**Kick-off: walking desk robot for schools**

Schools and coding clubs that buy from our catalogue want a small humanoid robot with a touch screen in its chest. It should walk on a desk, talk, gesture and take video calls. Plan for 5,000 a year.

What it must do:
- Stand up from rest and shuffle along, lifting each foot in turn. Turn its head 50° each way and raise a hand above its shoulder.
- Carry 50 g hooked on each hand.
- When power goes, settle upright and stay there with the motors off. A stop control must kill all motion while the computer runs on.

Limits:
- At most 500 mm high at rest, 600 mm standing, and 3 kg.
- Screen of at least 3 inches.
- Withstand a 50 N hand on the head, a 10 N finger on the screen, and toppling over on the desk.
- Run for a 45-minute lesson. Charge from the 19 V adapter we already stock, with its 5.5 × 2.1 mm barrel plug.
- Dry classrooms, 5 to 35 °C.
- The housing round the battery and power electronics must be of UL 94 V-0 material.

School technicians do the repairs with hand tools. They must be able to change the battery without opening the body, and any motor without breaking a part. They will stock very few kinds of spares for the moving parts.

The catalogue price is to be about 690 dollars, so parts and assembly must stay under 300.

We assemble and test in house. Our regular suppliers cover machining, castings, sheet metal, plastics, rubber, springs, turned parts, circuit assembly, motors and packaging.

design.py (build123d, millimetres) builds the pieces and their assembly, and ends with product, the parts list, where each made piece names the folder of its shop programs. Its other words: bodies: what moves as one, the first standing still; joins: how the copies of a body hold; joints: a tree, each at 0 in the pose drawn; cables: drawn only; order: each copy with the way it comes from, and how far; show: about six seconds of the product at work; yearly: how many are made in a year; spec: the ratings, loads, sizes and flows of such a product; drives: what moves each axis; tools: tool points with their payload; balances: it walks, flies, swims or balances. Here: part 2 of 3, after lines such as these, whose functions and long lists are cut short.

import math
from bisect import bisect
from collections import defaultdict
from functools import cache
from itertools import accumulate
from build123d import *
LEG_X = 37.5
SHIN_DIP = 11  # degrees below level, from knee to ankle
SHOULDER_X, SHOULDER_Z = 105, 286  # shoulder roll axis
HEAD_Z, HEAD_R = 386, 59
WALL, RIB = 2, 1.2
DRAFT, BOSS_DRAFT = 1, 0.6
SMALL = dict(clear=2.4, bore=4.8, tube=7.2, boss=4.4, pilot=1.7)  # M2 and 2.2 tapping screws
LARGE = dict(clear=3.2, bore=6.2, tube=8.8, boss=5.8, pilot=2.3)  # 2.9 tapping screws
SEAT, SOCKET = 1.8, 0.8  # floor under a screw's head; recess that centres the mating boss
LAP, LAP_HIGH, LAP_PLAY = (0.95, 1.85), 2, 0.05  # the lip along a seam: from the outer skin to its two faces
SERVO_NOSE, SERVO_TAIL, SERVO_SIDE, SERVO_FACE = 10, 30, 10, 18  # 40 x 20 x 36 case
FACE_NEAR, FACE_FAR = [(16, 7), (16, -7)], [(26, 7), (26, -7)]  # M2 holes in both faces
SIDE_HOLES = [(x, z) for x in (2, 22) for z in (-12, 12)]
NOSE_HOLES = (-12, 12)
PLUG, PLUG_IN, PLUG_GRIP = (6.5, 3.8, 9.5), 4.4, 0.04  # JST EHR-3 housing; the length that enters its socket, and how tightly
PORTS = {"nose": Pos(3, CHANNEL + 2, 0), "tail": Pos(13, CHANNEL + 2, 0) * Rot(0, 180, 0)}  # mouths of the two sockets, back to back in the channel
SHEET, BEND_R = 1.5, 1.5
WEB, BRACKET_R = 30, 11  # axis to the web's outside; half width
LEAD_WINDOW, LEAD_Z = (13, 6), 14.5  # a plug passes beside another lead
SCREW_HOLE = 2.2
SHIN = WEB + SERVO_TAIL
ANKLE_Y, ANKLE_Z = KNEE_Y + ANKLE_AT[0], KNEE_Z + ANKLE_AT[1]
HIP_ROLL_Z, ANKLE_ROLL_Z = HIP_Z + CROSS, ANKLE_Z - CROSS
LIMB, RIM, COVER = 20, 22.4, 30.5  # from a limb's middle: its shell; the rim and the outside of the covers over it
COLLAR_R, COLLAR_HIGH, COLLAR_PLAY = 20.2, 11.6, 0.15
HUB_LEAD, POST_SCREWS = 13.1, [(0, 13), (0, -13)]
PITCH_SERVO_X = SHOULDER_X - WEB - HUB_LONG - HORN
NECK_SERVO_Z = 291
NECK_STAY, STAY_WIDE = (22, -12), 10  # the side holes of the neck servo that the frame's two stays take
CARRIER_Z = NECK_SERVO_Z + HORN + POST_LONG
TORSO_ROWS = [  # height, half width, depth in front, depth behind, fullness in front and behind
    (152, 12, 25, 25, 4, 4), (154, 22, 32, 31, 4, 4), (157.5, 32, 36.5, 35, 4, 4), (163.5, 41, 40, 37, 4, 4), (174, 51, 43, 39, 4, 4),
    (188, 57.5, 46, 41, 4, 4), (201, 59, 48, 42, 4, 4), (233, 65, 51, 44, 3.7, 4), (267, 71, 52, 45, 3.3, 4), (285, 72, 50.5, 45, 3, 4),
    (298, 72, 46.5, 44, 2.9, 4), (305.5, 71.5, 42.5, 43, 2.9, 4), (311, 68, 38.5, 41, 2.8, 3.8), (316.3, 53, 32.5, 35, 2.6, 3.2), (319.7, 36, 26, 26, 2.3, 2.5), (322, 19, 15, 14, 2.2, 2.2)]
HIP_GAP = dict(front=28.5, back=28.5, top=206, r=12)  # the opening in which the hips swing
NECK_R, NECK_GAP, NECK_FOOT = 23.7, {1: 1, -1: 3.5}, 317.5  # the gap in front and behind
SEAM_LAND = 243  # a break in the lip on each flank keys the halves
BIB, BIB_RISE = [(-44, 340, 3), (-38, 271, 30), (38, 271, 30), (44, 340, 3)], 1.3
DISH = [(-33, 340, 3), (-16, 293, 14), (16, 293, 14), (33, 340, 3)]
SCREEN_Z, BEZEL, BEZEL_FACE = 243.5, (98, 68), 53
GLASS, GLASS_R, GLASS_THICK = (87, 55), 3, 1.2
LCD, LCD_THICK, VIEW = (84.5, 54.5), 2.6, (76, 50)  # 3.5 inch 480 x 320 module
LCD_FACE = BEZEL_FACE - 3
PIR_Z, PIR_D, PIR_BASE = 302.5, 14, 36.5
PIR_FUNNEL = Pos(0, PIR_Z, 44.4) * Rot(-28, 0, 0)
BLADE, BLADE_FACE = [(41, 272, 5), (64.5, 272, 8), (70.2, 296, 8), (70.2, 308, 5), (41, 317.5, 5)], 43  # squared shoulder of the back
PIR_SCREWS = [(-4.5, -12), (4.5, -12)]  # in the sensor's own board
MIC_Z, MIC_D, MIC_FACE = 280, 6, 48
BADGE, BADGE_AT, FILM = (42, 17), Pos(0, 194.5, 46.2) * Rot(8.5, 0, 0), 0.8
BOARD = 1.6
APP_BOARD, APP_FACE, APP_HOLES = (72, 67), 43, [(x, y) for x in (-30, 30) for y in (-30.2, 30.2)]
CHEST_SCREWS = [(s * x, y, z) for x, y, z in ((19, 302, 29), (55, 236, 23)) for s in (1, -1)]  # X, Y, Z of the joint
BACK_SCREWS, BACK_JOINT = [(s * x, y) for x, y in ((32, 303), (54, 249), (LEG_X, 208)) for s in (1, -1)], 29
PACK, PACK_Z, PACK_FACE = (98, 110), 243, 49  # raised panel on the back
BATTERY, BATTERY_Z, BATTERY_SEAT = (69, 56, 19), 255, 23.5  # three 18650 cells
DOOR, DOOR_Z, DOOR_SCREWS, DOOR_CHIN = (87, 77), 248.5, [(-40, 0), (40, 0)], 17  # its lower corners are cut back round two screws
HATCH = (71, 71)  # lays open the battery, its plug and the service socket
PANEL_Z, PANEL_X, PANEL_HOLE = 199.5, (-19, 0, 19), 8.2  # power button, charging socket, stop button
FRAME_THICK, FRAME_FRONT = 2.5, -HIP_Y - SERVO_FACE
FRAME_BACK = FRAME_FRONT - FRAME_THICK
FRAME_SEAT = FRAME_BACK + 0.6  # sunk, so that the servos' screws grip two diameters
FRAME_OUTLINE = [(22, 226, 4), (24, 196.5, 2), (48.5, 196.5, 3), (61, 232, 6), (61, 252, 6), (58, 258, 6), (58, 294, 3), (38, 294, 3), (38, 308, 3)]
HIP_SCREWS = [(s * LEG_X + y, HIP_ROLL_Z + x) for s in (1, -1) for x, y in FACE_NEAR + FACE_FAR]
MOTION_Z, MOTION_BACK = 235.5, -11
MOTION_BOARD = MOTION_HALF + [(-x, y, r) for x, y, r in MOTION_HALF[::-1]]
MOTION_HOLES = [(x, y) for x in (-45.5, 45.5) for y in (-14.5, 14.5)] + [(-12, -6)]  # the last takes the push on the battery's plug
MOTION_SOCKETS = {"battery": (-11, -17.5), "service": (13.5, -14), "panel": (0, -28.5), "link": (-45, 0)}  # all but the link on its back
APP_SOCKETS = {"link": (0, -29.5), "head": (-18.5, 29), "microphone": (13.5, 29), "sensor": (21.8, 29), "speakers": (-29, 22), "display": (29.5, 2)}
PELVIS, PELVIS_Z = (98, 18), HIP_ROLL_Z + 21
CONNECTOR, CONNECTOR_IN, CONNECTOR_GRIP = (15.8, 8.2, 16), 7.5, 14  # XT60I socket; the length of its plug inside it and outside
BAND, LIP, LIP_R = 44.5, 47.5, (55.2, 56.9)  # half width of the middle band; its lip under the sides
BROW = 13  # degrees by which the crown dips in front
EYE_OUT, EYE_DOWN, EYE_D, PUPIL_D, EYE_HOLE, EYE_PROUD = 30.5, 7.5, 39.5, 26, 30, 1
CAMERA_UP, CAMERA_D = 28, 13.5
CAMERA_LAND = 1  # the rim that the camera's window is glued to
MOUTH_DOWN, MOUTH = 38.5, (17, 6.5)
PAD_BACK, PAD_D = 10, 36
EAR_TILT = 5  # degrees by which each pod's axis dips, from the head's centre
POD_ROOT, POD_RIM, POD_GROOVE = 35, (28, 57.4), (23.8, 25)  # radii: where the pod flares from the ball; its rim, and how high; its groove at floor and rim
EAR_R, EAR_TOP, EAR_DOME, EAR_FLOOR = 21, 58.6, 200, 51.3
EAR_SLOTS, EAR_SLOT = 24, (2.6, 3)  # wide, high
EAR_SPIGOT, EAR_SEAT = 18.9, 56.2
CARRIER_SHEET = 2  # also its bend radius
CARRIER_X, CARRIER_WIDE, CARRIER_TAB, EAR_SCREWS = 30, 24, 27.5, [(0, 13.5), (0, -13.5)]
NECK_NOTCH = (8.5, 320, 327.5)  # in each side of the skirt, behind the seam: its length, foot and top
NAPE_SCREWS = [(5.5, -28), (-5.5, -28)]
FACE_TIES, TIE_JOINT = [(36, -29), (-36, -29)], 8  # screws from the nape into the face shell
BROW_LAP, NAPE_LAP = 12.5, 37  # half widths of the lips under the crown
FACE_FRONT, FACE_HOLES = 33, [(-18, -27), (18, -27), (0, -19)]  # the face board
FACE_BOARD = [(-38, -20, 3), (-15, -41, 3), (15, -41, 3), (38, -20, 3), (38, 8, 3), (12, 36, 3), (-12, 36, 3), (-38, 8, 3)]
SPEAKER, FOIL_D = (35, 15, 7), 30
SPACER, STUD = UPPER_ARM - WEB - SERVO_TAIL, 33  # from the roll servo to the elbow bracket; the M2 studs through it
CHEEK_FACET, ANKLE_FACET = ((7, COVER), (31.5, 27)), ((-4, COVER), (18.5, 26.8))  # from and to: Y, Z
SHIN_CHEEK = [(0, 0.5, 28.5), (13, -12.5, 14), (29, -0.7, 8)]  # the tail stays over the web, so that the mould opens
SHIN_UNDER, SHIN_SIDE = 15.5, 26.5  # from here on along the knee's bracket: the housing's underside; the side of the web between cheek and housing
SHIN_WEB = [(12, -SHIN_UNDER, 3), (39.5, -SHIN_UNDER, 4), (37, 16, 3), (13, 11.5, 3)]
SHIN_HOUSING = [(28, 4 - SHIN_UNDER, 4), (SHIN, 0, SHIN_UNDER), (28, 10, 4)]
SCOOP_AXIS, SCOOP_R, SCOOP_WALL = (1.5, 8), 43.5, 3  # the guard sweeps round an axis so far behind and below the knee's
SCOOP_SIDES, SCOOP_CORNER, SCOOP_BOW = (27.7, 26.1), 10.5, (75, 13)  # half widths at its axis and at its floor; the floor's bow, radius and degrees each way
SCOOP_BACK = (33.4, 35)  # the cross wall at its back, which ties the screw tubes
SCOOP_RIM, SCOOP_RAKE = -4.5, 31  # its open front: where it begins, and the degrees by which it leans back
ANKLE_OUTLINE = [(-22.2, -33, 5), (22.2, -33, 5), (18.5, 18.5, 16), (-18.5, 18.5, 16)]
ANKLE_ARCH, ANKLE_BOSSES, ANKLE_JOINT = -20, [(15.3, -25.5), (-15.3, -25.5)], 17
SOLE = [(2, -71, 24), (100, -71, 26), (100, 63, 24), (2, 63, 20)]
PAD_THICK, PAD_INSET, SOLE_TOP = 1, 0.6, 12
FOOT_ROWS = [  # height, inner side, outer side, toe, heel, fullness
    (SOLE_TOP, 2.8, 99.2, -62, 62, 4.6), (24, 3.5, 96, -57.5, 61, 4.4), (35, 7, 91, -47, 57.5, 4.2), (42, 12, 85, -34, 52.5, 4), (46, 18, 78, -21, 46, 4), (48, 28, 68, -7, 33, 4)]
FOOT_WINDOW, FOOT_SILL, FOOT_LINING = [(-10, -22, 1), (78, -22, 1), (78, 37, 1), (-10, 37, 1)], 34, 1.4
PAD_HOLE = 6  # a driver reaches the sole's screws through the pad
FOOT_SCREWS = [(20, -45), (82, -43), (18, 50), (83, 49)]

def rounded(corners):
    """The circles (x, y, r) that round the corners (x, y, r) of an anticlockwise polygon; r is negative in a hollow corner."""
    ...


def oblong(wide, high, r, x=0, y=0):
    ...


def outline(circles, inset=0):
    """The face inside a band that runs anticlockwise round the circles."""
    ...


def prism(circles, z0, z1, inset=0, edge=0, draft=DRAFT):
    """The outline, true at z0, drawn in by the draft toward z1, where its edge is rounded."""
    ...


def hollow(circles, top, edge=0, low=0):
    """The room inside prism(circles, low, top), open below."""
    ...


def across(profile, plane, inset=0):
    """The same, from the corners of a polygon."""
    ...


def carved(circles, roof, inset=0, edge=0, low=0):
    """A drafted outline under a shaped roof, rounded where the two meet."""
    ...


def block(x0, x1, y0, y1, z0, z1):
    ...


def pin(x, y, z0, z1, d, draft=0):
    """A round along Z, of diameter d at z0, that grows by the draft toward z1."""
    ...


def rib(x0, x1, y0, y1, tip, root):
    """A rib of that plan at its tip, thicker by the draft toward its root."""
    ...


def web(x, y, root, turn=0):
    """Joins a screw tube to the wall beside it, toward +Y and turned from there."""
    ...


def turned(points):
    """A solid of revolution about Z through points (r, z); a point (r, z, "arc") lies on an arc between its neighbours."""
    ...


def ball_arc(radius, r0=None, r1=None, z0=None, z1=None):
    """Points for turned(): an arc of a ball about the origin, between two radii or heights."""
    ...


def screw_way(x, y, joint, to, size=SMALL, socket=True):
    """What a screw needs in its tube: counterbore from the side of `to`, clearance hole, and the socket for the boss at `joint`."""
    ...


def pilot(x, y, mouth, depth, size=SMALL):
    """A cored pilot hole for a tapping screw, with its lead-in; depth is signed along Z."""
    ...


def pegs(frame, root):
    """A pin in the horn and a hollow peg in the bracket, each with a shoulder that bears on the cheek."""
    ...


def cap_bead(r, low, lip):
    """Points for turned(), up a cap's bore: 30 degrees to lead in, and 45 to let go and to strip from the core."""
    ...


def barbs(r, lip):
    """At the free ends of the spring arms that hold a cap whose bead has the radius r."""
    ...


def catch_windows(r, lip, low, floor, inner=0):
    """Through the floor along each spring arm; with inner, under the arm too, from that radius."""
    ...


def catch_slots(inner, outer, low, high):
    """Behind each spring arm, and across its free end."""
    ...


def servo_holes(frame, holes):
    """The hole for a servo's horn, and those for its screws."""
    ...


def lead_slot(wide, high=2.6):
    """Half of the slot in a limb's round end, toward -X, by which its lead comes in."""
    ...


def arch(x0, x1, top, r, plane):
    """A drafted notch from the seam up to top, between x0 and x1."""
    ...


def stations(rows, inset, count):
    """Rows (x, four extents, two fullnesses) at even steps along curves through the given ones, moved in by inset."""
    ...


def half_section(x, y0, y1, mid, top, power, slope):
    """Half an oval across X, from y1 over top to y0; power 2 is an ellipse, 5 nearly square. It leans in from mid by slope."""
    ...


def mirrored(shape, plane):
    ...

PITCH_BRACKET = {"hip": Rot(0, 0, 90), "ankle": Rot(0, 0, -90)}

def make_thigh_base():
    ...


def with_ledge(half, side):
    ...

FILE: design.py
def make_right_thigh_base():
    return with_ledge(make_thigh_base(), 1)


def faceted(facet, inset):
    """A roof that is level up to the facet's first point, and falls through its second."""
    (y0, z0), (y1, z1) = facet
    return across([(y1 + 6, -9, 3), (y1 + 6, z1 + (z1 - z0) * 6 / (y1 - y0), 3), (y0, z0, 12), (-60, z0, 3), (-60, -9, 3)], Plane.YZ, inset)


KNEE_BRACKET = Rot(0, 0, -SHIN_DIP)
ANKLE_SERVO = KNEE_BRACKET * Pos(SHIN, 0, 0) * Rot(0, 0, 180)
SHIN_SCREWS = [tuple((ANKLE_SERVO * Pos(x, y, 0)).position)[:2] for x, y in FACE_FAR]
GUARD_AT, GUARD_TOP = KNEE_BRACKET * Rot(90, 0, 0), SHIN_UNDER + 0.1  # the guard: X along the shin, Z down from the bracket's middle
GUARD_SCREWS = [(SHIN - x, z) for x, z in SIDE_HOLES[2:]]  # into the ankle servo's side
rim_at = lambda down: SCOOP_RIM + (down - GUARD_TOP) * math.tan(math.radians(SCOOP_RAKE))


def shin_housing(inset, low):
    return prism(SHIN_HOUSING, low, LIMB - inset, inset, 2.6 - inset).moved(KNEE_BRACKET)


def shin_skin(inset=0, low=RIM):
    """The knee's cheek from low up, the housing of the ankle servo, and the web between them."""
    inside = inset > 1
    cheek = carved(SHIN_CHEEK, faceted(CHEEK_FACET, inset), inset, 4.5 - inset, low)
    return cheek.fuse(prism(rounded(SHIN_WEB), -inside, SHIN_SIDE - inset, inset, 1.5 - inset).moved(KNEE_BRACKET), shin_housing(inset, -inside))


def shin_notches():
    """For the knee; for the guard's side and its screw tubes; and for the ankle's lead."""
    (x, y), r, top = GUARD_SCREWS[1], SMALL["tube"] / 2 + 0.6, SHIN_UNDER - 0.3
    side = prism(rounded([(rim_at(top) - 0.5, -top, 0.5), (rim_at(40) - 0.5, -40, 0.5), (WEB + 5, -40, 0.5), (WEB + 5, -top, 0.5)]), RIM - 1, SCOOP_SIDES[0] - 0.2)
    tubes = arch(WEB - 5, x + r, y + r, 1, Plane.XZ) & block(0, 60, -30, -SERVO_SIDE, -20, 50)
    return [*(cut.moved(KNEE_BRACKET) for cut in (arch(-40, WEB + 0.1, RIM, 1, Plane.XZ), side, tubes)), lead_slot(16).moved(ANKLE_SERVO * Rot(0, 0, -45))]


@cache
def shin_half():
    tubes = [pin(x, y, SERVO_FACE, COVER, SMALL["tube"] - 0.2, BOSS_DRAFT) for x, y in SHIN_SCREWS]
    with BuildPart() as shin:
        add(shin_skin())
        add(shin_skin(WALL, -1).cut(*tubes, *pegs(KNEE_BRACKET, COVER - 1)), mode=Mode.SUBTRACT)
        add([*shin_notches(), *servo_holes(ANKLE_SERVO, [])], mode=Mode.SUBTRACT)
        for x, y in SHIN_SCREWS:
            add(screw_way(x, y, SERVO_FACE, COVER + 1, socket=False), mode=Mode.SUBTRACT)
    return shin.part


def make_shin_lid():
    with BuildPart() as shin:
        add(shin_half())
        add((shin_housing(LAP[0], -LAP_HIGH) - shin_housing(LAP[1], -3)) & block(42, 66, 0, 30, -LAP_HIGH, 0.3).moved(KNEE_BRACKET))  # lip along the housing
    return shin.part


def make_shin_base():
    with BuildPart() as shin:
        add(shin_half())
        add(shin_housing(LAP[0] - LAP_PLAY - 0.1, -1) & block(41.7, 66.3, 0, 30, -1, LAP_HIGH + 0.2).moved(KNEE_BRACKET), mode=Mode.SUBTRACT)  # rebate
        mirror(about=Plane.XY, mode=Mode.REPLACE)
    return shin.part


def guard_skin(inset=0):
    """A bowed U section, swept from the lip up to the housing; it is open in front, at its raked rim."""
    (wide, narrow), (bow, slope) = SCOOP_SIDES, (SCOOP_BOW[0], math.radians(SCOOP_BOW[1]))
    apex = SCOOP_R + bow * (1 / math.cos(slope) - 1)
    corner = apex - narrow * math.tan(slope)
    section = outline(rounded([(-wide, 1, SCOOP_WALL + 0.1), (wide, 1, SCOOP_WALL + 0.1), (narrow, corner, SCOOP_CORNER), (0, apex, bow), (-narrow, corner, SCOOP_CORNER)]), inset)
    start = Plane((SCOOP_AXIS[0], 0, SCOOP_AXIS[1]), x_dir=(0, 1, 0), z_dir=(0, 0, -1))
    return Solid.revolve(start.location * section, 170, Axis(start.origin, (0, -1, 0)))


def behind_rim():
    return across([(rim_at(0), 0, 1), (70, 0, 1), (70, 70, 1), (rim_at(70), 70, 1)], Plane.XZ) & block(-30, 60, -40, 40, GUARD_TOP, 60)


def make_shin_guard():
    """The scoop under the knee, in one piece; the cheeks close over its sides."""
    with BuildPart() as guard:
        add(guard_skin())
        add(guard_skin(SCOOP_WALL), mode=Mode.SUBTRACT)
        add(behind_rim(), mode=Mode.INTERSECT)
        add(rib(*SCOOP_BACK, -30, 30, GUARD_TOP, SCOOP_R) & guard_skin(SCOOP_WALL / 2))
        for x, y in GUARD_SCREWS:
            add(pin(x, y, SERVO_SIDE, SCOOP_R, SMALL["tube"], BOSS_DRAFT) & guard_skin(1))
            add(screw_way(x, y, SERVO_SIDE, SCOOP_R, socket=False), mode=Mode.SUBTRACT)
    return guard.part


def ankle_skin(inset=0):
    return carved(rounded(ANKLE_OUTLINE), faceted(ANKLE_FACET, inset), inset, 4 - inset, -1 * (inset > 1))


def ankle_notches():
    """For the shin, and for the roll bracket."""
    return [arch(ANKLE_ARCH + 0.5, 40, RIM, 3, Plane.YZ), arch(-45, -WEB - 0.2, 18, 1, Plane.YZ)]


def ankle_half(bosses):
    room = ankle_skin(WALL).cut(*pegs(PITCH_BRACKET["ankle"], COVER - 1), *bosses)
    return ankle_skin().cut(room, *ankle_notches())


def make_ankle_outer_cover():
    with BuildPart() as cover:
        add(ankle_half([pin(x, y, ANKLE_JOINT, COVER, SMALL["boss"], BOSS_DRAFT) for x, y in ANKLE_BOSSES]))
        for x, y in ANKLE_BOSSES:
            add(pilot(x, y, ANKLE_JOINT, 11), mode=Mode.SUBTRACT)
    return cover.part


def make_ankle_inner_cover():
    with BuildPart() as cover:
        webs = [web(x, y, COVER, math.copysign(90, -x)) for x, y in ANKLE_BOSSES]
        add(ankle_half([*(pin(x, y, -ANKLE_JOINT - SOCKET, COVER, SMALL["tube"], BOSS_DRAFT) for x, y in ANKLE_BOSSES), *webs]))
        for x, y in ANKLE_BOSSES:
            add(pin(x, y, -ANKLE_JOINT - SOCKET, 1, SMALL["tube"], BOSS_DRAFT))
            add(screw_way(x, y, -ANKLE_JOINT, COVER + 1), mode=Mode.SUBTRACT)
    return cover.part


@cache
def foot_skin(inset=0):
    rows = stations([(*r, r[5]) for r in FOOT_ROWS], inset, 12)
    rows[0] = (SOLE_TOP - (inset > 1), *rows[0][1:])
    rings = [Wire([half_section(z, x0, x1, (y0 + y1) / 2, y, n, 0) for y in (y0, y1)]) for z, x0, x1, y0, y1, n, _ in rows]
    return Solid.make_loft([Plane((0, 0, 0), x_dir=(0, 0, 1), z_dir=(0, 1, 0)) * ring for ring in rings])


def foot_window():
    return prism(rounded(FOOT_WINDOW), FOOT_SILL, 55, draft=-DRAFT)


@cache
def make_left_foot_cover():
    with BuildPart() as cover:
        add(foot_skin())
        lining = prism(rounded(FOOT_WINDOW), FOOT_SILL + 0.5, 55, -FOOT_LINING, draft=-DRAFT)
        add(foot_skin(WALL).cut(lining, *(pin(x, y, SOLE_TOP, 50, SMALL["boss"] - 0.2, BOSS_DRAFT) for x, y in FOOT_SCREWS)), mode=Mode.SUBTRACT)
        add(foot_window(), mode=Mode.SUBTRACT)
        for x, y in FOOT_SCREWS:
            add(pilot(x, y, SOLE_TOP, 12), mode=Mode.SUBTRACT)
    return cover.part


def make_right_foot_cover():
    return mirrored(make_left_foot_cover(), Plane.YZ)


PLINTH, PLINTH_TOP = oblong(42, 38, 4, LEG_X + 10, ANKLE_Y), ANKLE_ROLL_Z - SERVO_SIDE
PLINTH_SCREWS = [(LEG_X + x, ANKLE_Y + z) for x, z in SIDE_HOLES]


@cache
def make_left_sole():
    ribs = [*(rib(0, 105, y - RIB / 2, y + RIB / 2, PAD_THICK, SOLE_TOP) for y in (-55, -36, -17, 29, 43)), *(rib(x - RIB / 2, x + RIB / 2, -75, 66, PAD_THICK, SOLE_TOP) for x in (24.5, 71))]
    with BuildPart() as sole:
        add([prism(rounded(SOLE), PAD_THICK, SOLE_TOP, edge=1), prism(PLINTH, SOLE_TOP - 1, PLINTH_TOP, edge=1)])
        add([hollow(rounded(SOLE), SOLE_TOP, low=PAD_THICK).cut(*ribs), hollow(PLINTH, PLINTH_TOP, low=SOLE_TOP - 3)], mode=Mode.SUBTRACT)
        add([turned([(2.45, -1), (2.45, 1), (2.7, 1.5), (3.6, 1.5), (3.6, -1)]).moved(Pos(x, y, SOLE_TOP)) for x, y in FOOT_SCREWS])  # cups that centre the cover's bosses
        add([pin(x, y, 5, 20, SMALL["clear"]) for x, y in FOOT_SCREWS + PLINTH_SCREWS], mode=Mode.SUBTRACT)
    return sole.part


def make_right_sole():
    return mirrored(make_left_sole(), Plane.YZ)


def make_sole_pad():
    with BuildPart() as pad:
        add(prism(rounded(SOLE), 0, PAD_THICK, PAD_INSET, draft=0))
        with Locations(*FOOT_SCREWS, *PLINTH_SCREWS):
            Cylinder(PAD_HOLE / 2, 3 * PAD_THICK, mode=Mode.SUBTRACT)
    return pad.part


# ================================================================ torso
@cache
def torso_skin(side, inset=0):
    """The front (1) or back (-1) half, on +Z."""
    rows = stations([(z, -w, w, -back, front, nf, nb) for z, w, front, back, nf, nb in TORSO_ROWS], inset, 24)
    mid, wires = -0.5 * (inset > 1), []
    for k, (z, w0, w1, back, front, nf, nb) in enumerate(rows):
        a, b = rows[max(k - 1, 0)], rows[min(k + 1, len(rows) - 1)]
        slope = math.tan(math.radians(1.5)) * min(math.hypot(1, (b[2] - a[2]) / (b[0] - a[0])), 5)
        wires.append(Wire([half_section(z, w0, w1, mid, front if side > 0 else -back, nf if side > 0 else nb, slope), Edge.make_line((z, w0, mid), (z, w1, mid))]))
    return Solid.make_loft([Plane((0, 0, 0), x_dir=(0, 1, 0), z_dir=(0, 0, 1)) * w for w in wires])


def seam(inset, low, high, more=0):
    """The torso's outline at its seam, drawn in by inset, along the flanks and over the shoulders."""
    face = torso_skin(1, inset).faces().filter_by(Plane.XY).sort_by(Axis.Z)[0]
    slab = Solid.extrude(face.moved(Pos(0, 0, low - face.center().Z)), (0, 0, high - low))
    runs = [(50, 80, HIP_GAP["top"] + 4, SEAM_LAND - 5), (50, 80, SEAM_LAND + 5, SHOULDER_Z - COLLAR_R - 3), (NECK_R + 7, 66, SHOULDER_Z + COLLAR_R + 2, 330)]
    return [slab & block(s * (x0 - more), s * (x1 + more), y0 - more, y1 + more, -9, 9) for x0, x1, y0, y1 in runs for s in (1, -1)]


def blades(inset=0):
    left = prism(rounded(BLADE), 4, BLADE_FACE - inset, inset, 3 - inset)
    return [left, left.mirror(Plane.YZ)]


def pir_funnel(more=0):
    return pin(0, 0, -1.1 - more, 2, PIR_D, 58).moved(PIR_FUNNEL)


def panel(size, z, face, inset=0):
    """The screen's bezel, or the raised panel on the back."""
    lean = 20 * math.tan(math.radians(5))
    return prism(oblong(size[0] + 2 * lean, size[1] + 2 * lean, 8, 0, z), face - 20, face - inset, inset, 2.6 - inset if inset < 1 else 0, 5)


def bib(side):
    band = torso_skin(side, -BIB_RISE) & prism(rounded(BIB), 0, 64, draft=12)
    return band - prism(rounded(DISH), -1, 64, draft=-3) if side > 0 else band & block(-60, 60, 309, 340, 0, 64)


def torso_openings(side):
    """Hips, neck and shoulders."""
    deep = HIP_GAP["front" if side > 0 else "back"]
    hips = across([(120, -20, 1), (HIP_GAP["top"] + 1, -20, 1), (HIP_GAP["top"], deep, HIP_GAP["r"]), (120, deep, 1)], Plane.YZ)
    neck = Solid.make_cylinder(NECK_R + NECK_GAP[side], 30, Plane((0, 310, 0), z_dir=(0, 1, 0)))
    return [hips, neck, *(Solid.make_cylinder(COLLAR_R + 0.6, 20, Plane((s * 58, SHOULDER_Z, 0), z_dir=(s, 0, 0))) for s in (1, -1))]


def badge_recess():
    oval = lambda z, more: Wire.make_ellipse(BADGE[0] / 2 + more, BADGE[1] / 2 + more, Plane.XY.offset(z))
    return Solid.make_loft([oval(0, 0.15), oval(3, 0.9)], ruled=True).moved(BADGE_AT)


def chest_recesses():
    return [prism(oblong(*GLASS, GLASS_R, 0, SCREEN_Z), BEZEL_FACE - GLASS_THICK, 65, -0.2, draft=0), badge_recess(), pir_funnel(), pin(0, PIR_Z, PIR_BASE, 62, PIR_D + 0.2, BOSS_DRAFT), pin(0, MIC_Z, MIC_FACE, 65, 2.4)]


def make_chest():
    inside = [*(pin(x, y, z, 62, LARGE["boss"], BOSS_DRAFT) for x, y, z in CHEST_SCREWS), *(pin(x, SCREEN_Z + y, APP_FACE, 62, SMALL["boss"], BOSS_DRAFT) for x, y in APP_HOLES),
              pin(0, PIR_Z, PIR_BASE, 62, PIR_D + 3.2, BOSS_DRAFT), *(pin(x, PIR_Z + y, PIR_BASE, 62, SMALL["boss"], BOSS_DRAFT) for x, y in PIR_SCREWS),
              *(rib(s * (LCD[0] / 2 + 0.25), s * (LCD[0] / 2 + 0.25 + RIB), SCREEN_Z + y - 5, SCREEN_Z + y + 5, LCD_FACE - 2.4, LCD_FACE + 1) for s in (1, -1) for y in (-17, 17)),
              pin(0, MIC_Z, MIC_FACE - 2.8, 62, MIC_D + 2.8, BOSS_DRAFT)]
    room = torso_skin(1, WALL).fuse(panel(BEZEL, SCREEN_Z, BEZEL_FACE - 1, WALL)) & block(-90, 90, 140, 340, -2, LCD_FACE)
    with BuildPart() as chest:
        add([torso_skin(1), panel(BEZEL, SCREEN_Z, BEZEL_FACE)])
        add(bib(1))
        add(room.cut(*inside), mode=Mode.SUBTRACT)
        add(torso_openings(1), mode=Mode.SUBTRACT)
        add(seam(LAP[0] - LAP_PLAY, -1, LAP_HIGH + 0.2, 0.3), mode=Mode.SUBTRACT)  # rebate for the back's lip
        add(chest_recesses(), mode=Mode.SUBTRACT)
        add([prism(oblong(*VIEW, 1, 0, SCREEN_Z), LCD_FACE - 2, BEZEL_FACE + 2, draft=0), pin(0, MIC_Z, MIC_FACE, MIC_FACE - 5, MIC_D + 0.2)], mode=Mode.SUBTRACT)
        add(prism(oblong(1.6, 12, 0.5, 0.8 - GLASS[0] / 2, SCREEN_Z + APP_SOCKETS["display"][1]), LCD_FACE - 1, BEZEL_FACE, draft=0), mode=Mode.SUBTRACT)  # for the glass's flex
        for x, y, z in CHEST_SCREWS:
            add(pilot(x, y, z, 10, LARGE), mode=Mode.SUBTRACT)
        for x, y in APP_HOLES:
            add(pilot(x, SCREEN_Z + y, APP_FACE, 7.5), mode=Mode.SUBTRACT)
        for x, y in PIR_SCREWS:
            add(pilot(x, PIR_Z + y, PIR_BASE, 8), mode=Mode.SUBTRACT)
    return chest.part


DOOR_SEAT = PACK_FACE - WALL


def door_plan(y=0, size=DOOR, r=4, low=DOOR_CHIN):
    return oblong(*size, low, 0, y)[:2] + oblong(*size, r, 0, y)[2:]


def hatch_plan(y=0):
    return door_plan(y, HATCH, 2, DOOR_CHIN - 4)


def door_recess():
    return prism(door_plan(DOOR_Z), DOOR_SEAT, 54, -0.25, draft=0)


def make_back():
    inside = [*(pin(x, y, BACK_JOINT - SOCKET, 52, LARGE["tube"], BOSS_DRAFT) for x, y in BACK_SCREWS), prism(door_plan(DOOR_Z), DOOR_SEAT - WALL, 52, -WALL, draft=0),
              *(pin(x, DOOR_Z + y, DOOR_SEAT - 9, 52, SMALL["boss"], BOSS_DRAFT) for x, y in DOOR_SCREWS)]
    with BuildPart() as back:
        add([torso_skin(-1), panel(PACK, PACK_Z, PACK_FACE)])
        add(bib(-1))
        add(blades())
        add(torso_skin(-1, WALL).fuse(panel(PACK, PACK_Z, PACK_FACE, WALL), *blades(WALL)).cut(*inside), mode=Mode.SUBTRACT)
        add(torso_openings(-1), mode=Mode.SUBTRACT)
        add([outer - inner for outer, inner in zip(seam(LAP[0], -LAP_HIGH, 0.3), seam(LAP[1], -3, 1, 1))])  # lip
        add([door_recess(), prism(hatch_plan(DOOR_Z), 40, 54, draft=0)], mode=Mode.SUBTRACT)
        add(prism(oblong(DOOR[0] - 4, 18, 3, 0, BATTERY_Z + 12), 43.5, 54, draft=0), mode=Mode.SUBTRACT)  # for fingers
        add([pin(x, PANEL_Z, 45, 54, PANEL_HOLE) for x in PANEL_X], mode=Mode.SUBTRACT)
        add([prism(oblong(9, 2.4, 1.1, x, 292.5), 46, 54, draft=0) for x in (-24, -12, 0, 12, 24)], mode=Mode.SUBTRACT)  # vents
        for x, y in BACK_SCREWS:
            add(screw_way(x, y, BACK_JOINT, 52, LARGE), mode=Mode.SUBTRACT)
        for x, y in DOOR_SCREWS:
            add(pilot(x, DOOR_Z + y, DOOR_SEAT, -10), mode=Mode.SUBTRACT)
    return back.part


def make_battery_door():
    with BuildPart() as door:
        add(prism(door_plan(), 0, WALL, edge=0.5))
        add(prism(hatch_plan(), -2, 0, 0.3, draft=0) - prism(hatch_plan(), -3, 0, 0.3 + RIB, draft=0))
        with Locations(*DOOR_SCREWS):
            Cylinder(SMALL["clear"] / 2, 3 * WALL, mode=Mode.SUBTRACT)
    return door.part


SHOULDER_SCREWS = [(s * PITCH_SERVO_X + z, SHOULDER_Z - x) for s in (1, -1) for x, z in SIDE_HOLES]
NECK_SCREWS = [(0, NECK_SERVO_Z + z) for z in NOSE_HOLES]


STAY_Y, STAY_TIP = NECK_SERVO_Z + NECK_STAY[1], NECK_STAY[0] + 3.5
stay_x = lambda z: SERVO_SIDE + (STAY_TIP - 1 - z) * math.tan(math.radians(BOSS_DRAFT))


def stay_section(s, x0, x1, wide, z):
    return Wire.make_rect(x1 - x0, wide, Plane((s * (x0 + x1) / 2, STAY_Y, z)))


def neck_stay(s):
    """Reaches along the neck servo's side to a screw near its tail, and so takes its torque; the screw lies in an open slot."""
    stay = Solid.make_loft([stay_section(s, stay_x(z) - 0.5, stay_x(z) + WALL, wide, z) for z, wide in ((FRAME_FRONT - 1, STAY_WIDE + 1), (STAY_TIP, STAY_WIDE))], ruled=True)
    slot = prism([(STAY_Y, NECK_STAY[0], SCREW_HOLE / 2), (STAY_Y, STAY_TIP + 2, SCREW_HOLE / 2 + 0.1)], -20, 20, draft=0).moved(Plane.YZ.location)
    return stay - slot


def stay_windows():
    """Blades of the core pass the plate here and form the stays' inner faces, which close in on the servo toward their tips."""
    return [Solid.make_loft([stay_section(s, x, stay_x(z), wide, z) for z, x, wide in ((FRAME_BACK - 0.1, 4, STAY_WIDE + 3), (STAY_TIP + 0.1, 5, STAY_WIDE + 1.5))], ruled=True) for s in (1, -1)]

def make_torso_frame():
    """A ribbed plate that carries five servos and the motion board in front and the battery behind."""
    front, back, half = FRAME_FRONT, FRAME_BACK, RIB / 2 + 0.2
    with BuildPart() as frame:
        add(prism(rounded(FRAME_OUTLINE + [(-x, y, r) for x, y, r in FRAME_OUTLINE[::-1]]), back, front, draft=0))
        add([pin(x, y, z + SOCKET, front - 1, LARGE["tube"], BOSS_DRAFT) for x, y, z in CHEST_SCREWS])
        add([pin(x, y, -SERVO_SIDE, front - 1, 5.4, BOSS_DRAFT) for x, y in SHOULDER_SCREWS + NECK_SCREWS])
        add([pin(x, MOTION_Z + y, MOTION_BACK, front - 1, SMALL["boss"] + 0.4, BOSS_DRAFT) for x, y in MOTION_HOLES])
        tail = HIP_ROLL_Z + SERVO_TAIL + 0.3
        add(rib(-16, 16, NECK_SCREWS[1][1] - half, NECK_SCREWS[1][1] + half, -SERVO_NOSE, front - 1))  # seat across the neck servo's nose
        for s in (1, -1):
            add(rib(s * 24.5, s * 49, tail, tail + 2 * half, front + 12, front - 1))  # ledge on a hip servo's tail
            add([rib(s * LEG_X + k * (SERVO_SIDE + 0.3), s * LEG_X + k * (SERVO_SIDE + 0.3 + 2 * half), 206.5, tail + half, front + 12, front - 1) for k in (1, -1)])
            add(rib(s * 11, s * 58, SHOULDER_Z - SERVO_TAIL - 0.2, SHOULDER_Z - SERVO_TAIL - 0.2 - 2 * half, front + 13, front - 1))  # ledge under a shoulder servo
            add([neck_stay(s), rib(s * (SERVO_SIDE + 0.7), s * (SERVO_SIDE + 0.7 + 2 * half), 254.5, NECK_SCREWS[1][1], front + 7.5, front - 1)])  # the stay, and the rib that it stands on
            add([rib(s * x - half, s * x + half, tail + half, SHOULDER_Z - SERVO_TAIL - 1, front + 4.5, front - 1) for x in (LEG_X - SERVO_SIDE - 0.3 - half, LEG_X + 2)])  # stiffeners from hip to shoulder
            inner = 11 if s > 0 else 24.5  # the lower fences leave room for fingers at the battery's plug
            add(rib(s * 22 - half, s * 22 + half, 229, 294, -BATTERY_SEAT, back + 1))  # rails and fences for the battery
            add([rib(k * inner, k * (inner + 9), BATTERY_Z + s * (BATTERY[1] / 2 + 0.4), BATTERY_Z + s * (BATTERY[1] / 2 + 0.4 + 2 * half), -BATTERY_SEAT - 8, back + 1) for k in (1, -1)])
            add(rib(s * (BATTERY[0] / 2 + 0.4), s * (BATTERY[0] / 2 + 0.4 + 2 * half), 232, 256, -BATTERY_SEAT - 8, back + 1))
        add([pin(x, y, -BACK_JOINT, back + 1, LARGE["boss"], BOSS_DRAFT) for x, y in BACK_SCREWS])
        add(stay_windows(), mode=Mode.SUBTRACT)
        add([pin(x, y, back - 0.01, 0, SMALL["clear"] - 0.1, BOSS_DRAFT) for x, y in HIP_SCREWS + SHOULDER_SCREWS + NECK_SCREWS], mode=Mode.SUBTRACT)
        add([pin(x, y, FRAME_SEAT, back - 0.01, SMALL["bore"] - 0.2) for x, y in HIP_SCREWS + SHOULDER_SCREWS + NECK_SCREWS], mode=Mode.SUBTRACT)
        for x, y, z in CHEST_SCREWS:
            add(screw_way(x, y, z, back - 0.5, LARGE), mode=Mode.SUBTRACT)
        for x, y in BACK_SCREWS:
            add(pilot(x, y, -BACK_JOINT, 8.7, LARGE), mode=Mode.SUBTRACT)
        for x, y in MOTION_HOLES:
            add(pilot(x, MOTION_Z + y, MOTION_BACK, -7.2), mode=Mode.SUBTRACT)
    return frame.part


def plate(size, r, thick, holes=(), d=SCREW_HOLE):
    with BuildPart() as flat:
        with BuildSketch():
            RectangleRounded(*size, r)
            if holes:
                with Locations(*holes):
                    Circle(d / 2, mode=Mode.SUBTRACT)
        extrude(amount=thick)
    return flat.part


PELVIS_HOLES = [(x, z - PELVIS_Z) for x, z in HIP_SCREWS]
LCD_PAD, LCD_PAD_THICK = (56, 40), 6.5  # foam, squeezed between screen and board
BATTERY_PAD, BATTERY_PAD_THICK = (56, 44), 6.5  # foam, squeezed between battery and door


def make_pelvis_plate():
    return plate(PELVIS, 3, SHEET, PELVIS_HOLES)


def make_motion_board():
    with BuildPart() as board:
        add(prism(rounded(MOTION_BOARD), 0, BOARD, draft=0))
        add([pin(x, y, -1, 3, SMALL["clear"]) for x, y in MOTION_HOLES], mode=Mode.SUBTRACT)
        with Locations(MOTION_SOCKETS["battery"]), GridLocations(7.2, 0, 2, 1):  # the XT60's poles
            Cylinder(4.5 / 2, 4 * BOARD, mode=Mode.SUBTRACT)
    return board.part


def make_application_board():
    return plate(APP_BOARD, 2, BOARD, APP_HOLES, SMALL["clear"])


def make_screen_pad():
    return plate(LCD_PAD, 3, LCD_PAD_THICK)


def make_battery_pad():
    return plate(BATTERY_PAD, 3, BATTERY_PAD_THICK)


def make_badge():
    with BuildPart() as badge:
        with BuildSketch():
            Ellipse(BADGE[0] / 2, BADGE[1] / 2)
        extrude(amount=FILM)
    return badge.part


# ================================================================ head
def facing(out, up):
    """A frame at the head's centre whose Z looks ahead, turned out and raised by these angles."""
    return Rot(0, 0, out) * Rot(90 - up, 0, 0)


EYES = [facing(s * EYE_OUT, -EYE_DOWN) for s in (1, -1)]
CAMERA_AT, MOUTH_AT, PAD_AT = facing(0, CAMERA_UP), facing(0, -MOUTH_DOWN), facing(0, 90 + PAD_BACK)
CROWN_AT = Rot(BROW, 0, 0)
WINDOW_SEAT = HEAD_R - 1


def band(inset=0, solid=False):
    """The middle of the ball, with a lip on each side; its axis is X."""
    outer = [*ball_arc(LIP_R[1] - inset, z0=LIP - inset, z1=BAND + 0.15 - inset), ball_arc(HEAD_R - inset, z0=BAND - inset, z1=0)[0]]
    inner = [(0, LIP - inset)] if solid else [ball_arc(HEAD_R - WALL, z0=BAND - 5, z1=0)[0], *ball_arc(LIP_R[0], z0=BAND - 3, z1=LIP * LIP_R[0] / LIP_R[1])]
    half = inner + outer
    points = [*half, (HEAD_R - inset, 0, "arc"), *((p[0], -p[1], *p[2:]) for p in half[::-1])] + [(HEAD_R - WALL, 0, "arc")] * (not solid)
    return turned(points).moved(Rot(0, 90, 0) * Rot(0, 0, 60))


def camera_recess():
    return pin(0, 0, WINDOW_SEAT, HEAD_R + 1, CAMERA_D + 0.45, 50).moved(CROWN_AT.inverse() * CAMERA_AT)


def camera_opening():
    """Clears the lens's field. It widens inward, with its lower wall drafted to the crown's pull."""
    flare = math.tan(math.radians(90 - CAMERA_UP - BROW + DRAFT)) / 2
    ring = lambda deep: Wire.make_circle(CAMERA_D / 2 - CAMERA_LAND + deep * flare, Plane((0, -deep * flare, WINDOW_SEAT - deep)))
    return Solid.make_loft([ring(-FILM), ring(WALL)], ruled=True).moved(CROWN_AT.inverse() * CAMERA_AT)


def pad_recess():
    return turned([*ball_arc(HEAD_R - 0.9, 0, PAD_D / 2), (PAD_D / 2 + 2.4, HEAD_R), (0, HEAD_R + 3)]).moved(CROWN_AT.inverse() * PAD_AT)


def eye_notches():
    """In the crown, which lies on +Z."""
    notches = []
    for eye in EYES:
        at = (CROWN_AT.inverse() * eye * Pos(0, 0, HEAD_R - 2)).position
        plan = [(0, at.Z, EYE_HOLE / 2 + 0.2), (0, -12, EYE_HOLE / 2 + 0.6)]
        notches.append(prism(plan, 43, 70, draft=0).moved(facing(math.degrees(math.atan2(at.X, -at.Y)), 0)))
    return notches


def head_lap(side, low, high, rebate=False):
    """Along the crown's rim, in its frame: the lip or its rebate, at the brow (-1) or at the nape (1)."""
    half = (NAPE_LAP if side > 0 else BROW_LAP) + 0.3 * rebate
    ring = pin(0, 0, low, high, 2 * (HEAD_R - LAP[0] + LAP_PLAY * rebate)) - pin(0, 0, -9, 9, 2 * (HEAD_R - WALL - 0.1 - 3 * rebate))
    return ring & block(-half, half, 0, side * 70, -9, 9)


def make_crown():
    with BuildPart() as crown:
        add(band() & block(-70, 70, -70, 70, 0, 70))
        add(head_lap(1, -LAP_HIGH, 0.3))
        add([*eye_notches(), camera_recess(), pad_recess(), head_lap(-1, -1, LAP_HIGH + 0.2, True)], mode=Mode.SUBTRACT)
        add(camera_opening(), mode=Mode.SUBTRACT)
    return crown.part


def neck_skirt(inset=0):
    low, r = NECK_FOOT - HEAD_Z, NECK_R - inset
    return turned([(0, low + inset * (1 if inset < 1 else -1)), (r, low + inset * (1 if inset < 1 else -1)), (r, -56.2 + inset / 2), (r + 0.8, -53.9 + inset / 2, "arc"), (r + 2.6, -52.2 + inset / 2), (0, -45)])


def lower_head(front):
    """The white band under the crown, with the neck's skirt: its front or its rear half."""
    shell = band().fuse(neck_skirt() - Solid.make_sphere(HEAD_R - 1)) - neck_skirt(WALL)
    half = block(-70, 70, 0, -70 if front else 70, -80, 70) & block(-70, 70, -90, 90, 0, 140).moved(Pos(0, 0, NECK_FOOT - HEAD_Z + 0.05) * Rot(-DRAFT if front else DRAFT, 0, 0))
    return shell & half & block(-70, 70, -90, 90, -90, 0).moved(CROWN_AT)


FRONT, REAR = Plane.XZ.location, Plane((0, 0, 0), x_dir=(-1, 0, 0), z_dir=(0, 1, 0)).location  # X across, Y up, Z out from the seam


def face_recesses():
    oval = lambda at, z, more: Wire.make_ellipse(EYE_HOLE * 0.46 + more, EYE_HOLE * 0.513 + more, Plane((at.X, at.Z, z)))
    eyes = [Solid.make_loft([oval(at, 20, 0.55), oval(at, 65, -0.15)], ruled=True).moved(FRONT) for at in ((eye * Pos(0, 0, HEAD_R - 3.6)).position for eye in EYES)]
    return [*eyes, prism([(s * (MOUTH[0] - MOUTH[1]) / 2, 0, MOUTH[1] / 2) for s in (-1, 1)], WINDOW_SEAT, HEAD_R + 1, -0.22, draft=-42).moved(MOUTH_AT)]


def make_face_shell():
    mouth = (MOUTH_AT * Pos(0, 0, HEAD_R - 1.5)).position
    with BuildPart() as face:
        add(lower_head(True))
        add(head_lap(-1, -0.3, LAP_HIGH).moved(CROWN_AT))
        for spots, z, d in ((FACE_HOLES, FACE_FRONT, SMALL["boss"] - 0.2), (FACE_TIES, TIE_JOINT, SMALL["boss"])):
            for x, y in spots:
                add(pin(x, y, z, 62, d, BOSS_DRAFT).moved(FRONT) & Solid.make_sphere(HEAD_R - 1))
                add([h.moved(FRONT) for h in pilot(x, y, z, 12)], mode=Mode.SUBTRACT)
        add([*face_recesses(), prism(oblong(13, 3.6, 1.7, 0, mouth.Z), 38, 60, draft=0).moved(FRONT)], mode=Mode.SUBTRACT)
    return face.part


def neck_notch():
    long, low, top = NECK_NOTCH[0], NECK_NOTCH[1] - HEAD_Z, NECK_NOTCH[2] - HEAD_Z
    return across([(-3, low, 1), (long, low + 0.3, 1.5), (long, top - 0.6, 4.5), (-3, top, 1)], Plane.YZ) & block(-NECK_R - 2, NECK_R + 2, -9, 20, -90, 0)


def make_nape():
    with BuildPart() as nape:
        add(lower_head(False))
        add(neck_notch(), mode=Mode.SUBTRACT)
        add(head_lap(1, -LAP_HIGH - 0.2, 1, True).moved(CROWN_AT), mode=Mode.SUBTRACT)
        for x, y in FACE_TIES:
            add(pin(x, y, -TIE_JOINT - SOCKET, 62, SMALL["tube"], BOSS_DRAFT).moved(REAR) & Solid.make_sphere(HEAD_R - 1))
            add([h.moved(REAR) for h in screw_way(x, y, -TIE_JOINT, 62)], mode=Mode.SUBTRACT)
        for x, y in NAPE_SCREWS:
            add(pin(x, y, CARRIER_TAB, 62, SMALL["tube"], BOSS_DRAFT).moved(REAR) & Solid.make_sphere(HEAD_R - 1))
            add([h.moved(REAR) for h in screw_way(x, y, CARRIER_TAB, 62, socket=False)], mode=Mode.SUBTRACT)
    return nape.part


EAR_AT = Rot(EAR_TILT, 0, 0)  # the pod's frame, in which the head's side and the ear's disc are drawn
EAR_LOW, EAR_LIP = EAR_FLOOR + 0.6, EAR_FLOOR + 2.5  # a blade fits under the disc's rim
SIDE_RIM, SIDE_LAND = BAND + 0.2, 0.7
SIDE_R = math.sqrt(HEAD_R**2 - (SIDE_RIM + SIDE_LAND) ** 2)


def head_side_skin(inset=0):
    """A cap of the ball that flares in one sweep into the pod's rim; the spigot for the disc stands in its groove."""
    (rim, high), (floor, mouth), r = POD_RIM, POD_GROOVE, EAR_SPIGOT - 0.14 - inset
    ball = ball_arc(HEAD_R - inset, r0=HEAD_R - 12, r1=POD_ROOT)
    flare = [((POD_ROOT + rim) / 2 - 0.35 - inset, (ball[-1][1] + high - 1.1) / 2 - 0.3, "arc"), (rim - inset, high - 1.1)]
    crest = [((rim + mouth) / 2, high - inset, "arc"), (mouth + inset, high - 1.1)]
    spigot = [(floor + inset, EAR_FLOOR - inset), (r + 0.03, EAR_FLOOR - inset), (r - 0.04, EAR_FLOOR + 3.6), (r - 0.2, EAR_SEAT - inset), (0, EAR_SEAT - inset)]
    seam = Wire.make_circle(SIDE_R - inset, Plane(EAR_AT.inverse() * Pos(0, 0, SIDE_RIM)))
    land = Solid.make_loft([seam, Wire.make_circle(SIDE_R - inset - 1, Plane((0, seam.center(CenterOf.MASS).Y, HEAD_R + 9)))], ruled=True)
    return turned([(0, ball[0][1]), *ball, *flare, *crest, *spigot]) & land


def ear_windows():
    return catch_windows(EAR_SPIGOT, EAR_LIP, BAND + 1, EAR_FLOOR, EAR_SPIGOT - 3)


def ear_slots(r0, r1, low, high):
    return [block(r0, r1, -EAR_SLOT[0] / 2, EAR_SLOT[0] / 2, low, high).moved(Rot(0, 0, 360 * (k + 0.5) / EAR_SLOTS)) for k in range(EAR_SLOTS)]


def make_head_side():
    top, r, under, floor = EAR_SEAT - WALL, EAR_SPIGOT - WALL, EAR_FLOOR - WALL, POD_GROOVE[0]
    ball = ball_arc(HEAD_R - WALL, r0=HEAD_R - 12, r1=POD_ROOT - 5)
    with BuildPart() as side:
        add(head_side_skin())
        add(turned([(0, ball[0][1]), *ball, (floor + 3.5, EAR_FLOOR + 1.8), (floor + 2.3, EAR_FLOOR + 1.8), (floor + 1.7, under + 1.3), (floor + 0.4, under), (0, under)]), mode=Mode.SUBTRACT)
        add(pin(0, 0, top, BAND, 2 * r - 0.4, 2), mode=Mode.SUBTRACT)
        add(barbs(EAR_SPIGOT, EAR_LIP))
        add(ear_windows(), mode=Mode.SUBTRACT)
        add(catch_slots(r - 0.1, EAR_SPIGOT + 0.5, EAR_LIP - 1, EAR_SEAT + 1), mode=Mode.SUBTRACT)
        add(ear_slots(EAR_R + 0.2, floor - 0.2, under - 1, EAR_FLOOR + 1), mode=Mode.SUBTRACT)
        for x, y in EAR_SCREWS:
            add(pin(x, y, CARRIER_X, top + 1, SMALL["tube"], BOSS_DRAFT))
            add(screw_way(x, y, CARRIER_X, EAR_TOP, socket=False), mode=Mode.SUBTRACT)
    return side.part


def ear_notches():
    return ear_slots(EAR_SPIGOT - 1, EAR_R + 1, EAR_FLOOR, EAR_LOW + EAR_SLOT[1])


def make_ear_disc():
    """Its face runs on from the pod's rim. Four spring arms of 9 N/mm hold it: about 13 N puts it on, and 22 N takes it off."""
    dome = [(p[0], p[1] - EAR_DOME + EAR_TOP, *p[2:]) for p in ball_arc(EAR_DOME, 0, EAR_R - 1.6)]
    edge = dome[-1][1]
    with BuildPart() as ear:
        add(turned([*dome, (EAR_R - 0.53, edge - 0.53, "arc"), (EAR_R - 0.1, edge - 1.6), (EAR_R, EAR_LOW), *cap_bead(EAR_SPIGOT, EAR_LOW, EAR_LIP), (EAR_SPIGOT, EAR_SEAT), (0, EAR_SEAT)]))
        add(ear_notches(), mode=Mode.SUBTRACT)
    return ear.part


EYE_R = HEAD_R + EYE_PROUD
PUPIL_SEAT = math.sqrt(EYE_R**2 - (PUPIL_D / 2) ** 2) - 2


def make_eye_ring():
    with BuildPart() as ring:
        add(turned([*ball_arc(EYE_R + 0.1, PUPIL_D / 2 + 0.18, EYE_D / 2 - 0.1), *ball_arc(HEAD_R, EYE_D / 2, EYE_HOLE / 2 - 0.2), (EYE_HOLE / 2 - 0.3, PUPIL_SEAT - 1.1), (PUPIL_D / 2 - 1.8, PUPIL_SEAT - 1.1),
                    (PUPIL_D / 2 - 1.8, PUPIL_SEAT), (PUPIL_D / 2 + 0.14, PUPIL_SEAT)]))
    return ring.part


def make_pupil():
    with BuildPart() as pupil:
        add(turned([*ball_arc(EYE_R, 0, PUPIL_D / 2 - 0.05), (PUPIL_D / 2, PUPIL_SEAT), (PUPIL_D / 2 - 1.5, PUPIL_SEAT), *ball_arc(EYE_R - 1.5, PUPIL_D / 2 - 1.55, 0)]))
    return pupil.part


def make_touch_pad():
    with BuildPart() as pad:
        add(turned([*ball_arc(HEAD_R + 0.2, 0, PAD_D / 2 - 0.15), *ball_arc(HEAD_R - 0.9, PAD_D / 2 - 0.1, 0)]))
    return pad.part


def make_camera_window():
    with BuildPart() as window:
        Cylinder(CAMERA_D / 2, FILM, align=(Align.CENTER, Align.CENTER, Align.MIN))
    return window.part


def make_mouth_window():
    with BuildPart() as window:
        with BuildSketch():
            SlotOverall(*MOUTH)
        extrude(amount=FILM)
    return window.part


CARRIER_UP = HEAD_Z - CARRIER_Z  # the head's centre above the carrier's underside
CARRIER_TOP, TAB_TOP, TAB_WIDE, CARRIER_DEEP, CARRIER_LEAD = 18, CARRIER_UP + NAPE_SCREWS[0][1] + 5, 20, 36, 14  # its arms end so far above the ears' axes
CARRIER_ARMS = [Plane((0, 0, CARRIER_UP), x_dir=(0, s, 0), z_dir=(s, 0, 0)).location * EAR_AT for s in (1, -1)]
carrier_half = lambda z, inset=0: (CARRIER_X - inset + (z - CARRIER_UP) * math.sin(math.radians(EAR_TILT))) / math.cos(math.radians(EAR_TILT))


def make_head_carrier():
    """A stamped U on the neck post, its arms square to the ears' axes, with a tab behind."""
    sheet, bend = CARRIER_SHEET, 2 * CARRIER_SHEET
    trough = lambda inset, top: across([(s * carrier_half(z, inset), z, bend - inset) for s, z in ((-1, inset), (1, inset), (1, top), (-1, top))], Plane.XZ)
    with BuildPart() as carrier:
        add(trough(0, 2 * CARRIER_UP))
        add(trough(sheet, 3 * CARRIER_UP), mode=Mode.SUBTRACT)
        arms = [prism(oblong(CARRIER_WIDE, 80, 4, 0, CARRIER_TOP - 40), 0, CARRIER_X + 1, draft=0).moved(arm) for arm in CARRIER_ARMS]
        add(block(-10, 10, -CARRIER_WIDE / 2, CARRIER_WIDE / 2, -1, sheet + 1).fuse(*arms), mode=Mode.INTERSECT)
        with BuildSketch(Plane.YZ):
            with Locations((CARRIER_TAB, 0)):
                RectangleRounded(3 * CARRIER_TAB, 3 * TAB_TOP, bend, align=(Align.MAX, Align.MIN))
            with Locations((CARRIER_TAB - sheet, sheet)):
                RectangleRounded(4 * CARRIER_TAB, 4 * TAB_TOP, sheet, align=(Align.MAX, Align.MIN), mode=Mode.SUBTRACT)
            with Locations((-CARRIER_DEEP / 2, 0)):
                Rectangle(3 * CARRIER_TAB, TAB_TOP, align=(Align.MIN, Align.MIN), mode=Mode.INTERSECT)
        extrude(amount=TAB_WIDE / 2, both=True)
        add([pin(x, y, -1, 3, SMALL["clear"]) for x, y in POST_SCREWS] + [pin(0, 0, -1, 3, CARRIER_LEAD)], mode=Mode.SUBTRACT)
        add([pin(x, y, CARRIER_X - 3, CARRIER_X + 1, 2).moved(arm) for arm in CARRIER_ARMS for x, y in EAR_SCREWS], mode=Mode.SUBTRACT)
        add([Solid.make_cylinder(1, 5, Plane((x, CARRIER_TAB - 3, CARRIER_UP + y), z_dir=(0, 1, 0))) for x, y in NAPE_SCREWS], mode=Mode.SUBTRACT)
    return carrier.part


def make_face_board():
    with BuildPart() as board:
        add(prism(rounded(FACE_BOARD), 0, BOARD, draft=0))
        add([pin(x, y, -1, 3, SMALL["clear"]) for x, y in FACE_HOLES], mode=Mode.SUBTRACT)
    return board.part


# ================================================================ bought units and standard parts
def make_touch_glass():
    return plate(GLASS, GLASS_R, GLASS_THICK - 0.1)


def make_display():
    return plate(LCD, 0.5, LCD_THICK)


def make_battery():
    with BuildPart() as pack:
        with BuildSketch(Plane.YZ):
            RectangleRounded(BATTERY[1], BATTERY[2], 7, align=(Align.CENTER, Align.MIN))
        extrude(amount=BATTERY[0] / 2, both=True)
    return pack.part


def make_speaker():
    with BuildPart() as speaker:
        add(plate(SPEAKER[:2], 3, SPEAKER[2]))
        with BuildSketch(Plane.XY.offset(SPEAKER[2])):
            SlotOverall(SPEAKER[0] - 5, SPEAKER[1] - 4)
        extrude(amount=-0.8, mode=Mode.SUBTRACT)
    return speaker.part


CORE, CORE_THICK, CORE_AT = (40.5, 40.5), 2.8, (0, 3)  # castellated Android core module
CORE_SOCKET, CORE_SOCKET_HIGH = (17.5, -17.5), 1.3  # its U.FL socket
ANTENNA, ANTENNA_THICK, ANTENNA_Z = (35, 9), 0.2, 184  # in the belly, away from boards, screen and brackets
CAMERA_Y, CAMERA_LONG = 28.5, 12


def make_core_module():
    with BuildPart() as module:
        add(plate(CORE, 0.5, CORE_THICK))
        add(pin(*CORE_SOCKET, CORE_THICK, CORE_THICK + CORE_SOCKET_HIGH, 2))
    return module.part


def make_antenna():
    """A flexible strip, as it sticks to the inside of the chest."""
    inside = torso_skin(1, WALL)
    with BuildPart() as antenna:
        add(inside & prism(oblong(*ANTENNA, 1, 0, ANTENNA_Z), 0, 64, draft=0))
        add(inside.moved(Pos(0, 0, -ANTENNA_THICK)), mode=Mode.SUBTRACT)
    return antenna.part


def make_camera():
    with BuildPart() as camera:
        add(plate((10, 10), 0.5, 5))
        add(pin(0, 0, 0, CAMERA_LONG, 7))
        add(pin(0, 0, CAMERA_LONG - 0.6, CAMERA_LONG, 3, 60), mode=Mode.SUBTRACT)
    return camera.part


def make_motion_sensor():
    """Infrared sensor under its Fresnel dome; its board's face is z = 0."""
    with BuildPart() as sensor:
        add(turned([(0, 0), (PIR_D / 2, 0), (PIR_D / 2, 4), (PIR_D * 0.354, 4 + PIR_D * 0.354, "arc"), (0, 4 + PIR_D / 2)]))
        add(prism([(0, 0, PIR_D / 2 + 1), *((x, y, 3.4) for x, y in PIR_SCREWS)], -BOARD, 0, draft=0))
        add([pin(x, y, -3, 1, SMALL["clear"]) for x, y in PIR_SCREWS], mode=Mode.SUBTRACT)
    return sensor.part


def make_touch_foil():
    with BuildPart() as foil:
        add(turned([*ball_arc(HEAD_R - WALL - 0.01, 0, FOIL_D / 2), *ball_arc(HEAD_R - WALL - 0.15, FOIL_D / 2, 0)]))
    return foil.part


def make_lead_bush():
    """Snaps into a bracket's window, whose sheet lies under z = 0."""
    window, under = oblong(*LEAD_WINDOW, 1.5), -SHEET - 0.1
    with BuildPart() as bush:
        add([prism(window, 0, 0.8, -0.8, draft=0), prism(window, under, 0, 0.04, draft=0), prism(window, under - 1, under, 0.2, draft=-28)])
        add(prism(window, -4, 1, 0.6, draft=0), mode=Mode.SUBTRACT)
        with GridLocations(LEAD_WINDOW[0] - 4, LEAD_WINDOW[1], 2, 2):
            Box(1, 2, 2 * SHEET, align=(Align.CENTER, Align.CENTER, Align.MAX), mode=Mode.SUBTRACT)
    return bush.part


def make_neck_bush(hole=CARRIER_LEAD, sheet=CARRIER_SHEET):
    """Snaps into a hole in the sheet that lies under z = 0."""
    r, under = hole / 2, -sheet - 0.1
    with BuildPart() as bush:
        add(turned([(r - 0.6, under - 1), (r - 0.2, under - 1), (r + 0.33, under - 0.15), (r + 0.33, under), (r - 0.04, under), (r - 0.04, 0), (r + 0.8, 0), (r + 0.8, 0.8), (r - 0.2, 0.8), (r - 0.6, 0.4)]))
        with PolarLocations(r, 4, 45):
            Box(2, hole / 5, 2 * sheet, align=(Align.CENTER, Align.CENTER, Align.MAX), mode=Mode.SUBTRACT)
    return bush.part


def keyed_block(wide, thick, z0, z1):
    """The outline of an XT60: one end has bevelled corners."""
    with BuildPart() as body:
        with Locations((0, 0, z0)):
            Box(wide, thick, z1 - z0, align=(Align.CENTER, Align.CENTER, Align.MIN))
        chamfer(body.edges().filter_by(Axis.Z).group_by(Axis.X)[0], thick / 3)
    return body.part


def battery_plug_nose(less=0):
    return keyed_block(CONNECTOR[0] - 2 - less, CONNECTOR[1] - 2 - less, CONNECTOR[2] - CONNECTOR_IN, CONNECTOR[2])


def make_battery_connector():
    """Stands on the motion board's back; its pins aren't drawn"""
    with BuildPart() as socket:
        add(keyed_block(*CONNECTOR[:2], 0, CONNECTOR[2]))
        add(battery_plug_nose(PLUG_GRIP), mode=Mode.SUBTRACT)
    return socket.part


def make_battery_plug():
    with BuildPart() as plug:
        add([battery_plug_nose(), keyed_block(*CONNECTOR[:2], CONNECTOR[2], CONNECTOR[2] + CONNECTOR_GRIP)])
    return plug.part


def make_microphone():
    with BuildPart() as capsule:
        Cylinder(MIC_D / 2, 2.7, align=(Align.CENTER, Align.CENTER, Align.MAX))
    return capsule.part


def make_button():
    with BuildPart() as button:
        add(turned([(0, -15), (3.2, -15), (3.2, -9), (4, -9), (4, 0), (5.5, 0), (5.5, 1), (3.2, 1.4), (3.2, 2.6), (0, 2.8)]))
    return button.part


def make_charging_socket():
    with BuildPart() as socket:  # 5.5 x 2.1 barrel
        add(turned([(0, -13), (3.25, -13), (3.25, -8), (4, -8), (4, 0), (5, 0), (5, 2), (2.85, 2), (2.85, -8), (1, -8), (1, 1), (0, 1)]))
    return socket.part


def pan_screw(d, long, head, high, point):
    with BuildPart() as screw:
        add(turned([(0, -long), (d / 2 - point * (0.5 if point > 1 else 1), -long), (d / 2, point - long), (d / 2, 0), (head / 2, 0), (head / 2, high / 2), (head / 3.1, high), (0, high)]))
        with Locations((0, 0, high)):
            Box(head * 0.52, head * 0.13, high, mode=Mode.SUBTRACT)
            Box(head * 0.13, head * 0.52, high, mode=Mode.SUBTRACT)
    return screw.part


def make_machine_screw(long):
    return pan_screw(2, long, 4, 1.6, 0.24)


def make_tapping_screw(d, long):
    return pan_screw(d, long, d * 1.9, d * 0.83, d * 0.8)


def make_stud():
    with BuildPart() as stud:
        add(turned([(0, -STUD), (0.76, -STUD), (1, 0.24 - STUD), (1, 0), (0, 0)]))
    return stud.part


def make_nut(d, flats, high):
    with BuildPart() as nut:
        with BuildSketch():
            RegularPolygon(flats / 2, 6, major_radius=False)
            Circle(d / 2, mode=Mode.SUBTRACT)
        extrude(amount=high)
    return nut.part


# ================================================================ where each copy stands, what it moves with, and when it goes in
places, bodies, joins, joints, drives, order = defaultdict(list), defaultdict(list), [], [], [], []
SIDES = {1: "left", -1: "right"}
ABOUT = Rot(180, 0, 0)
toward = lambda frame, way=(0, 0, 1): [round(v, 5) for v in (frame * Pos(*way)).position - frame.position]
sideways = lambda s, x, y, z: Plane((x, y, z), x_dir=(0, s, 0), z_dir=(s, 0, 0)).location
ahead = lambda x, y, z: Pos(x, y, z) * FRONT
turned_over = lambda frame, side: frame if side > 0 else frame * ABOUT


def copy(piece, at, body):
    places[piece].append(at)
    bodies[body].append(name := f"{piece}-{len(places[piece])}")
    return name


def put(steps, names, way=None, travel=40):
    steps.append({"put": [names] if isinstance(names, str) else list(names), **({"from": way, "travel": travel} if way else {})})
    return names


def group(name):
    order.append({"group": name, "steps": (steps := [])})
    return steps


def screws(steps, kind, frame, spots, z, body, travel=25):
    """Screws whose heads bear at z in the frame, driven from its +Z."""
    return put(steps, [copy(kind, frame * Pos(x, y, z), body) for x, y in spots], toward(frame), travel)


SERVOS = {}


def plug_in(steps, joint, port, *onward):
    """A plug is laid into a servo's channel and pushed home."""
    body, case, name = SERVOS[joint]
    plug = copy("Bus plug", case * PORTS[port], body)
    steps.append({"put": [plug], "path": [toward(case * PORTS[port], (-PLUG_IN - 0.3, 0, 0)), *(toward(case, move) for move in onward or [(0, 20, 0)])]})
    joins.append([plug, name, "press"])
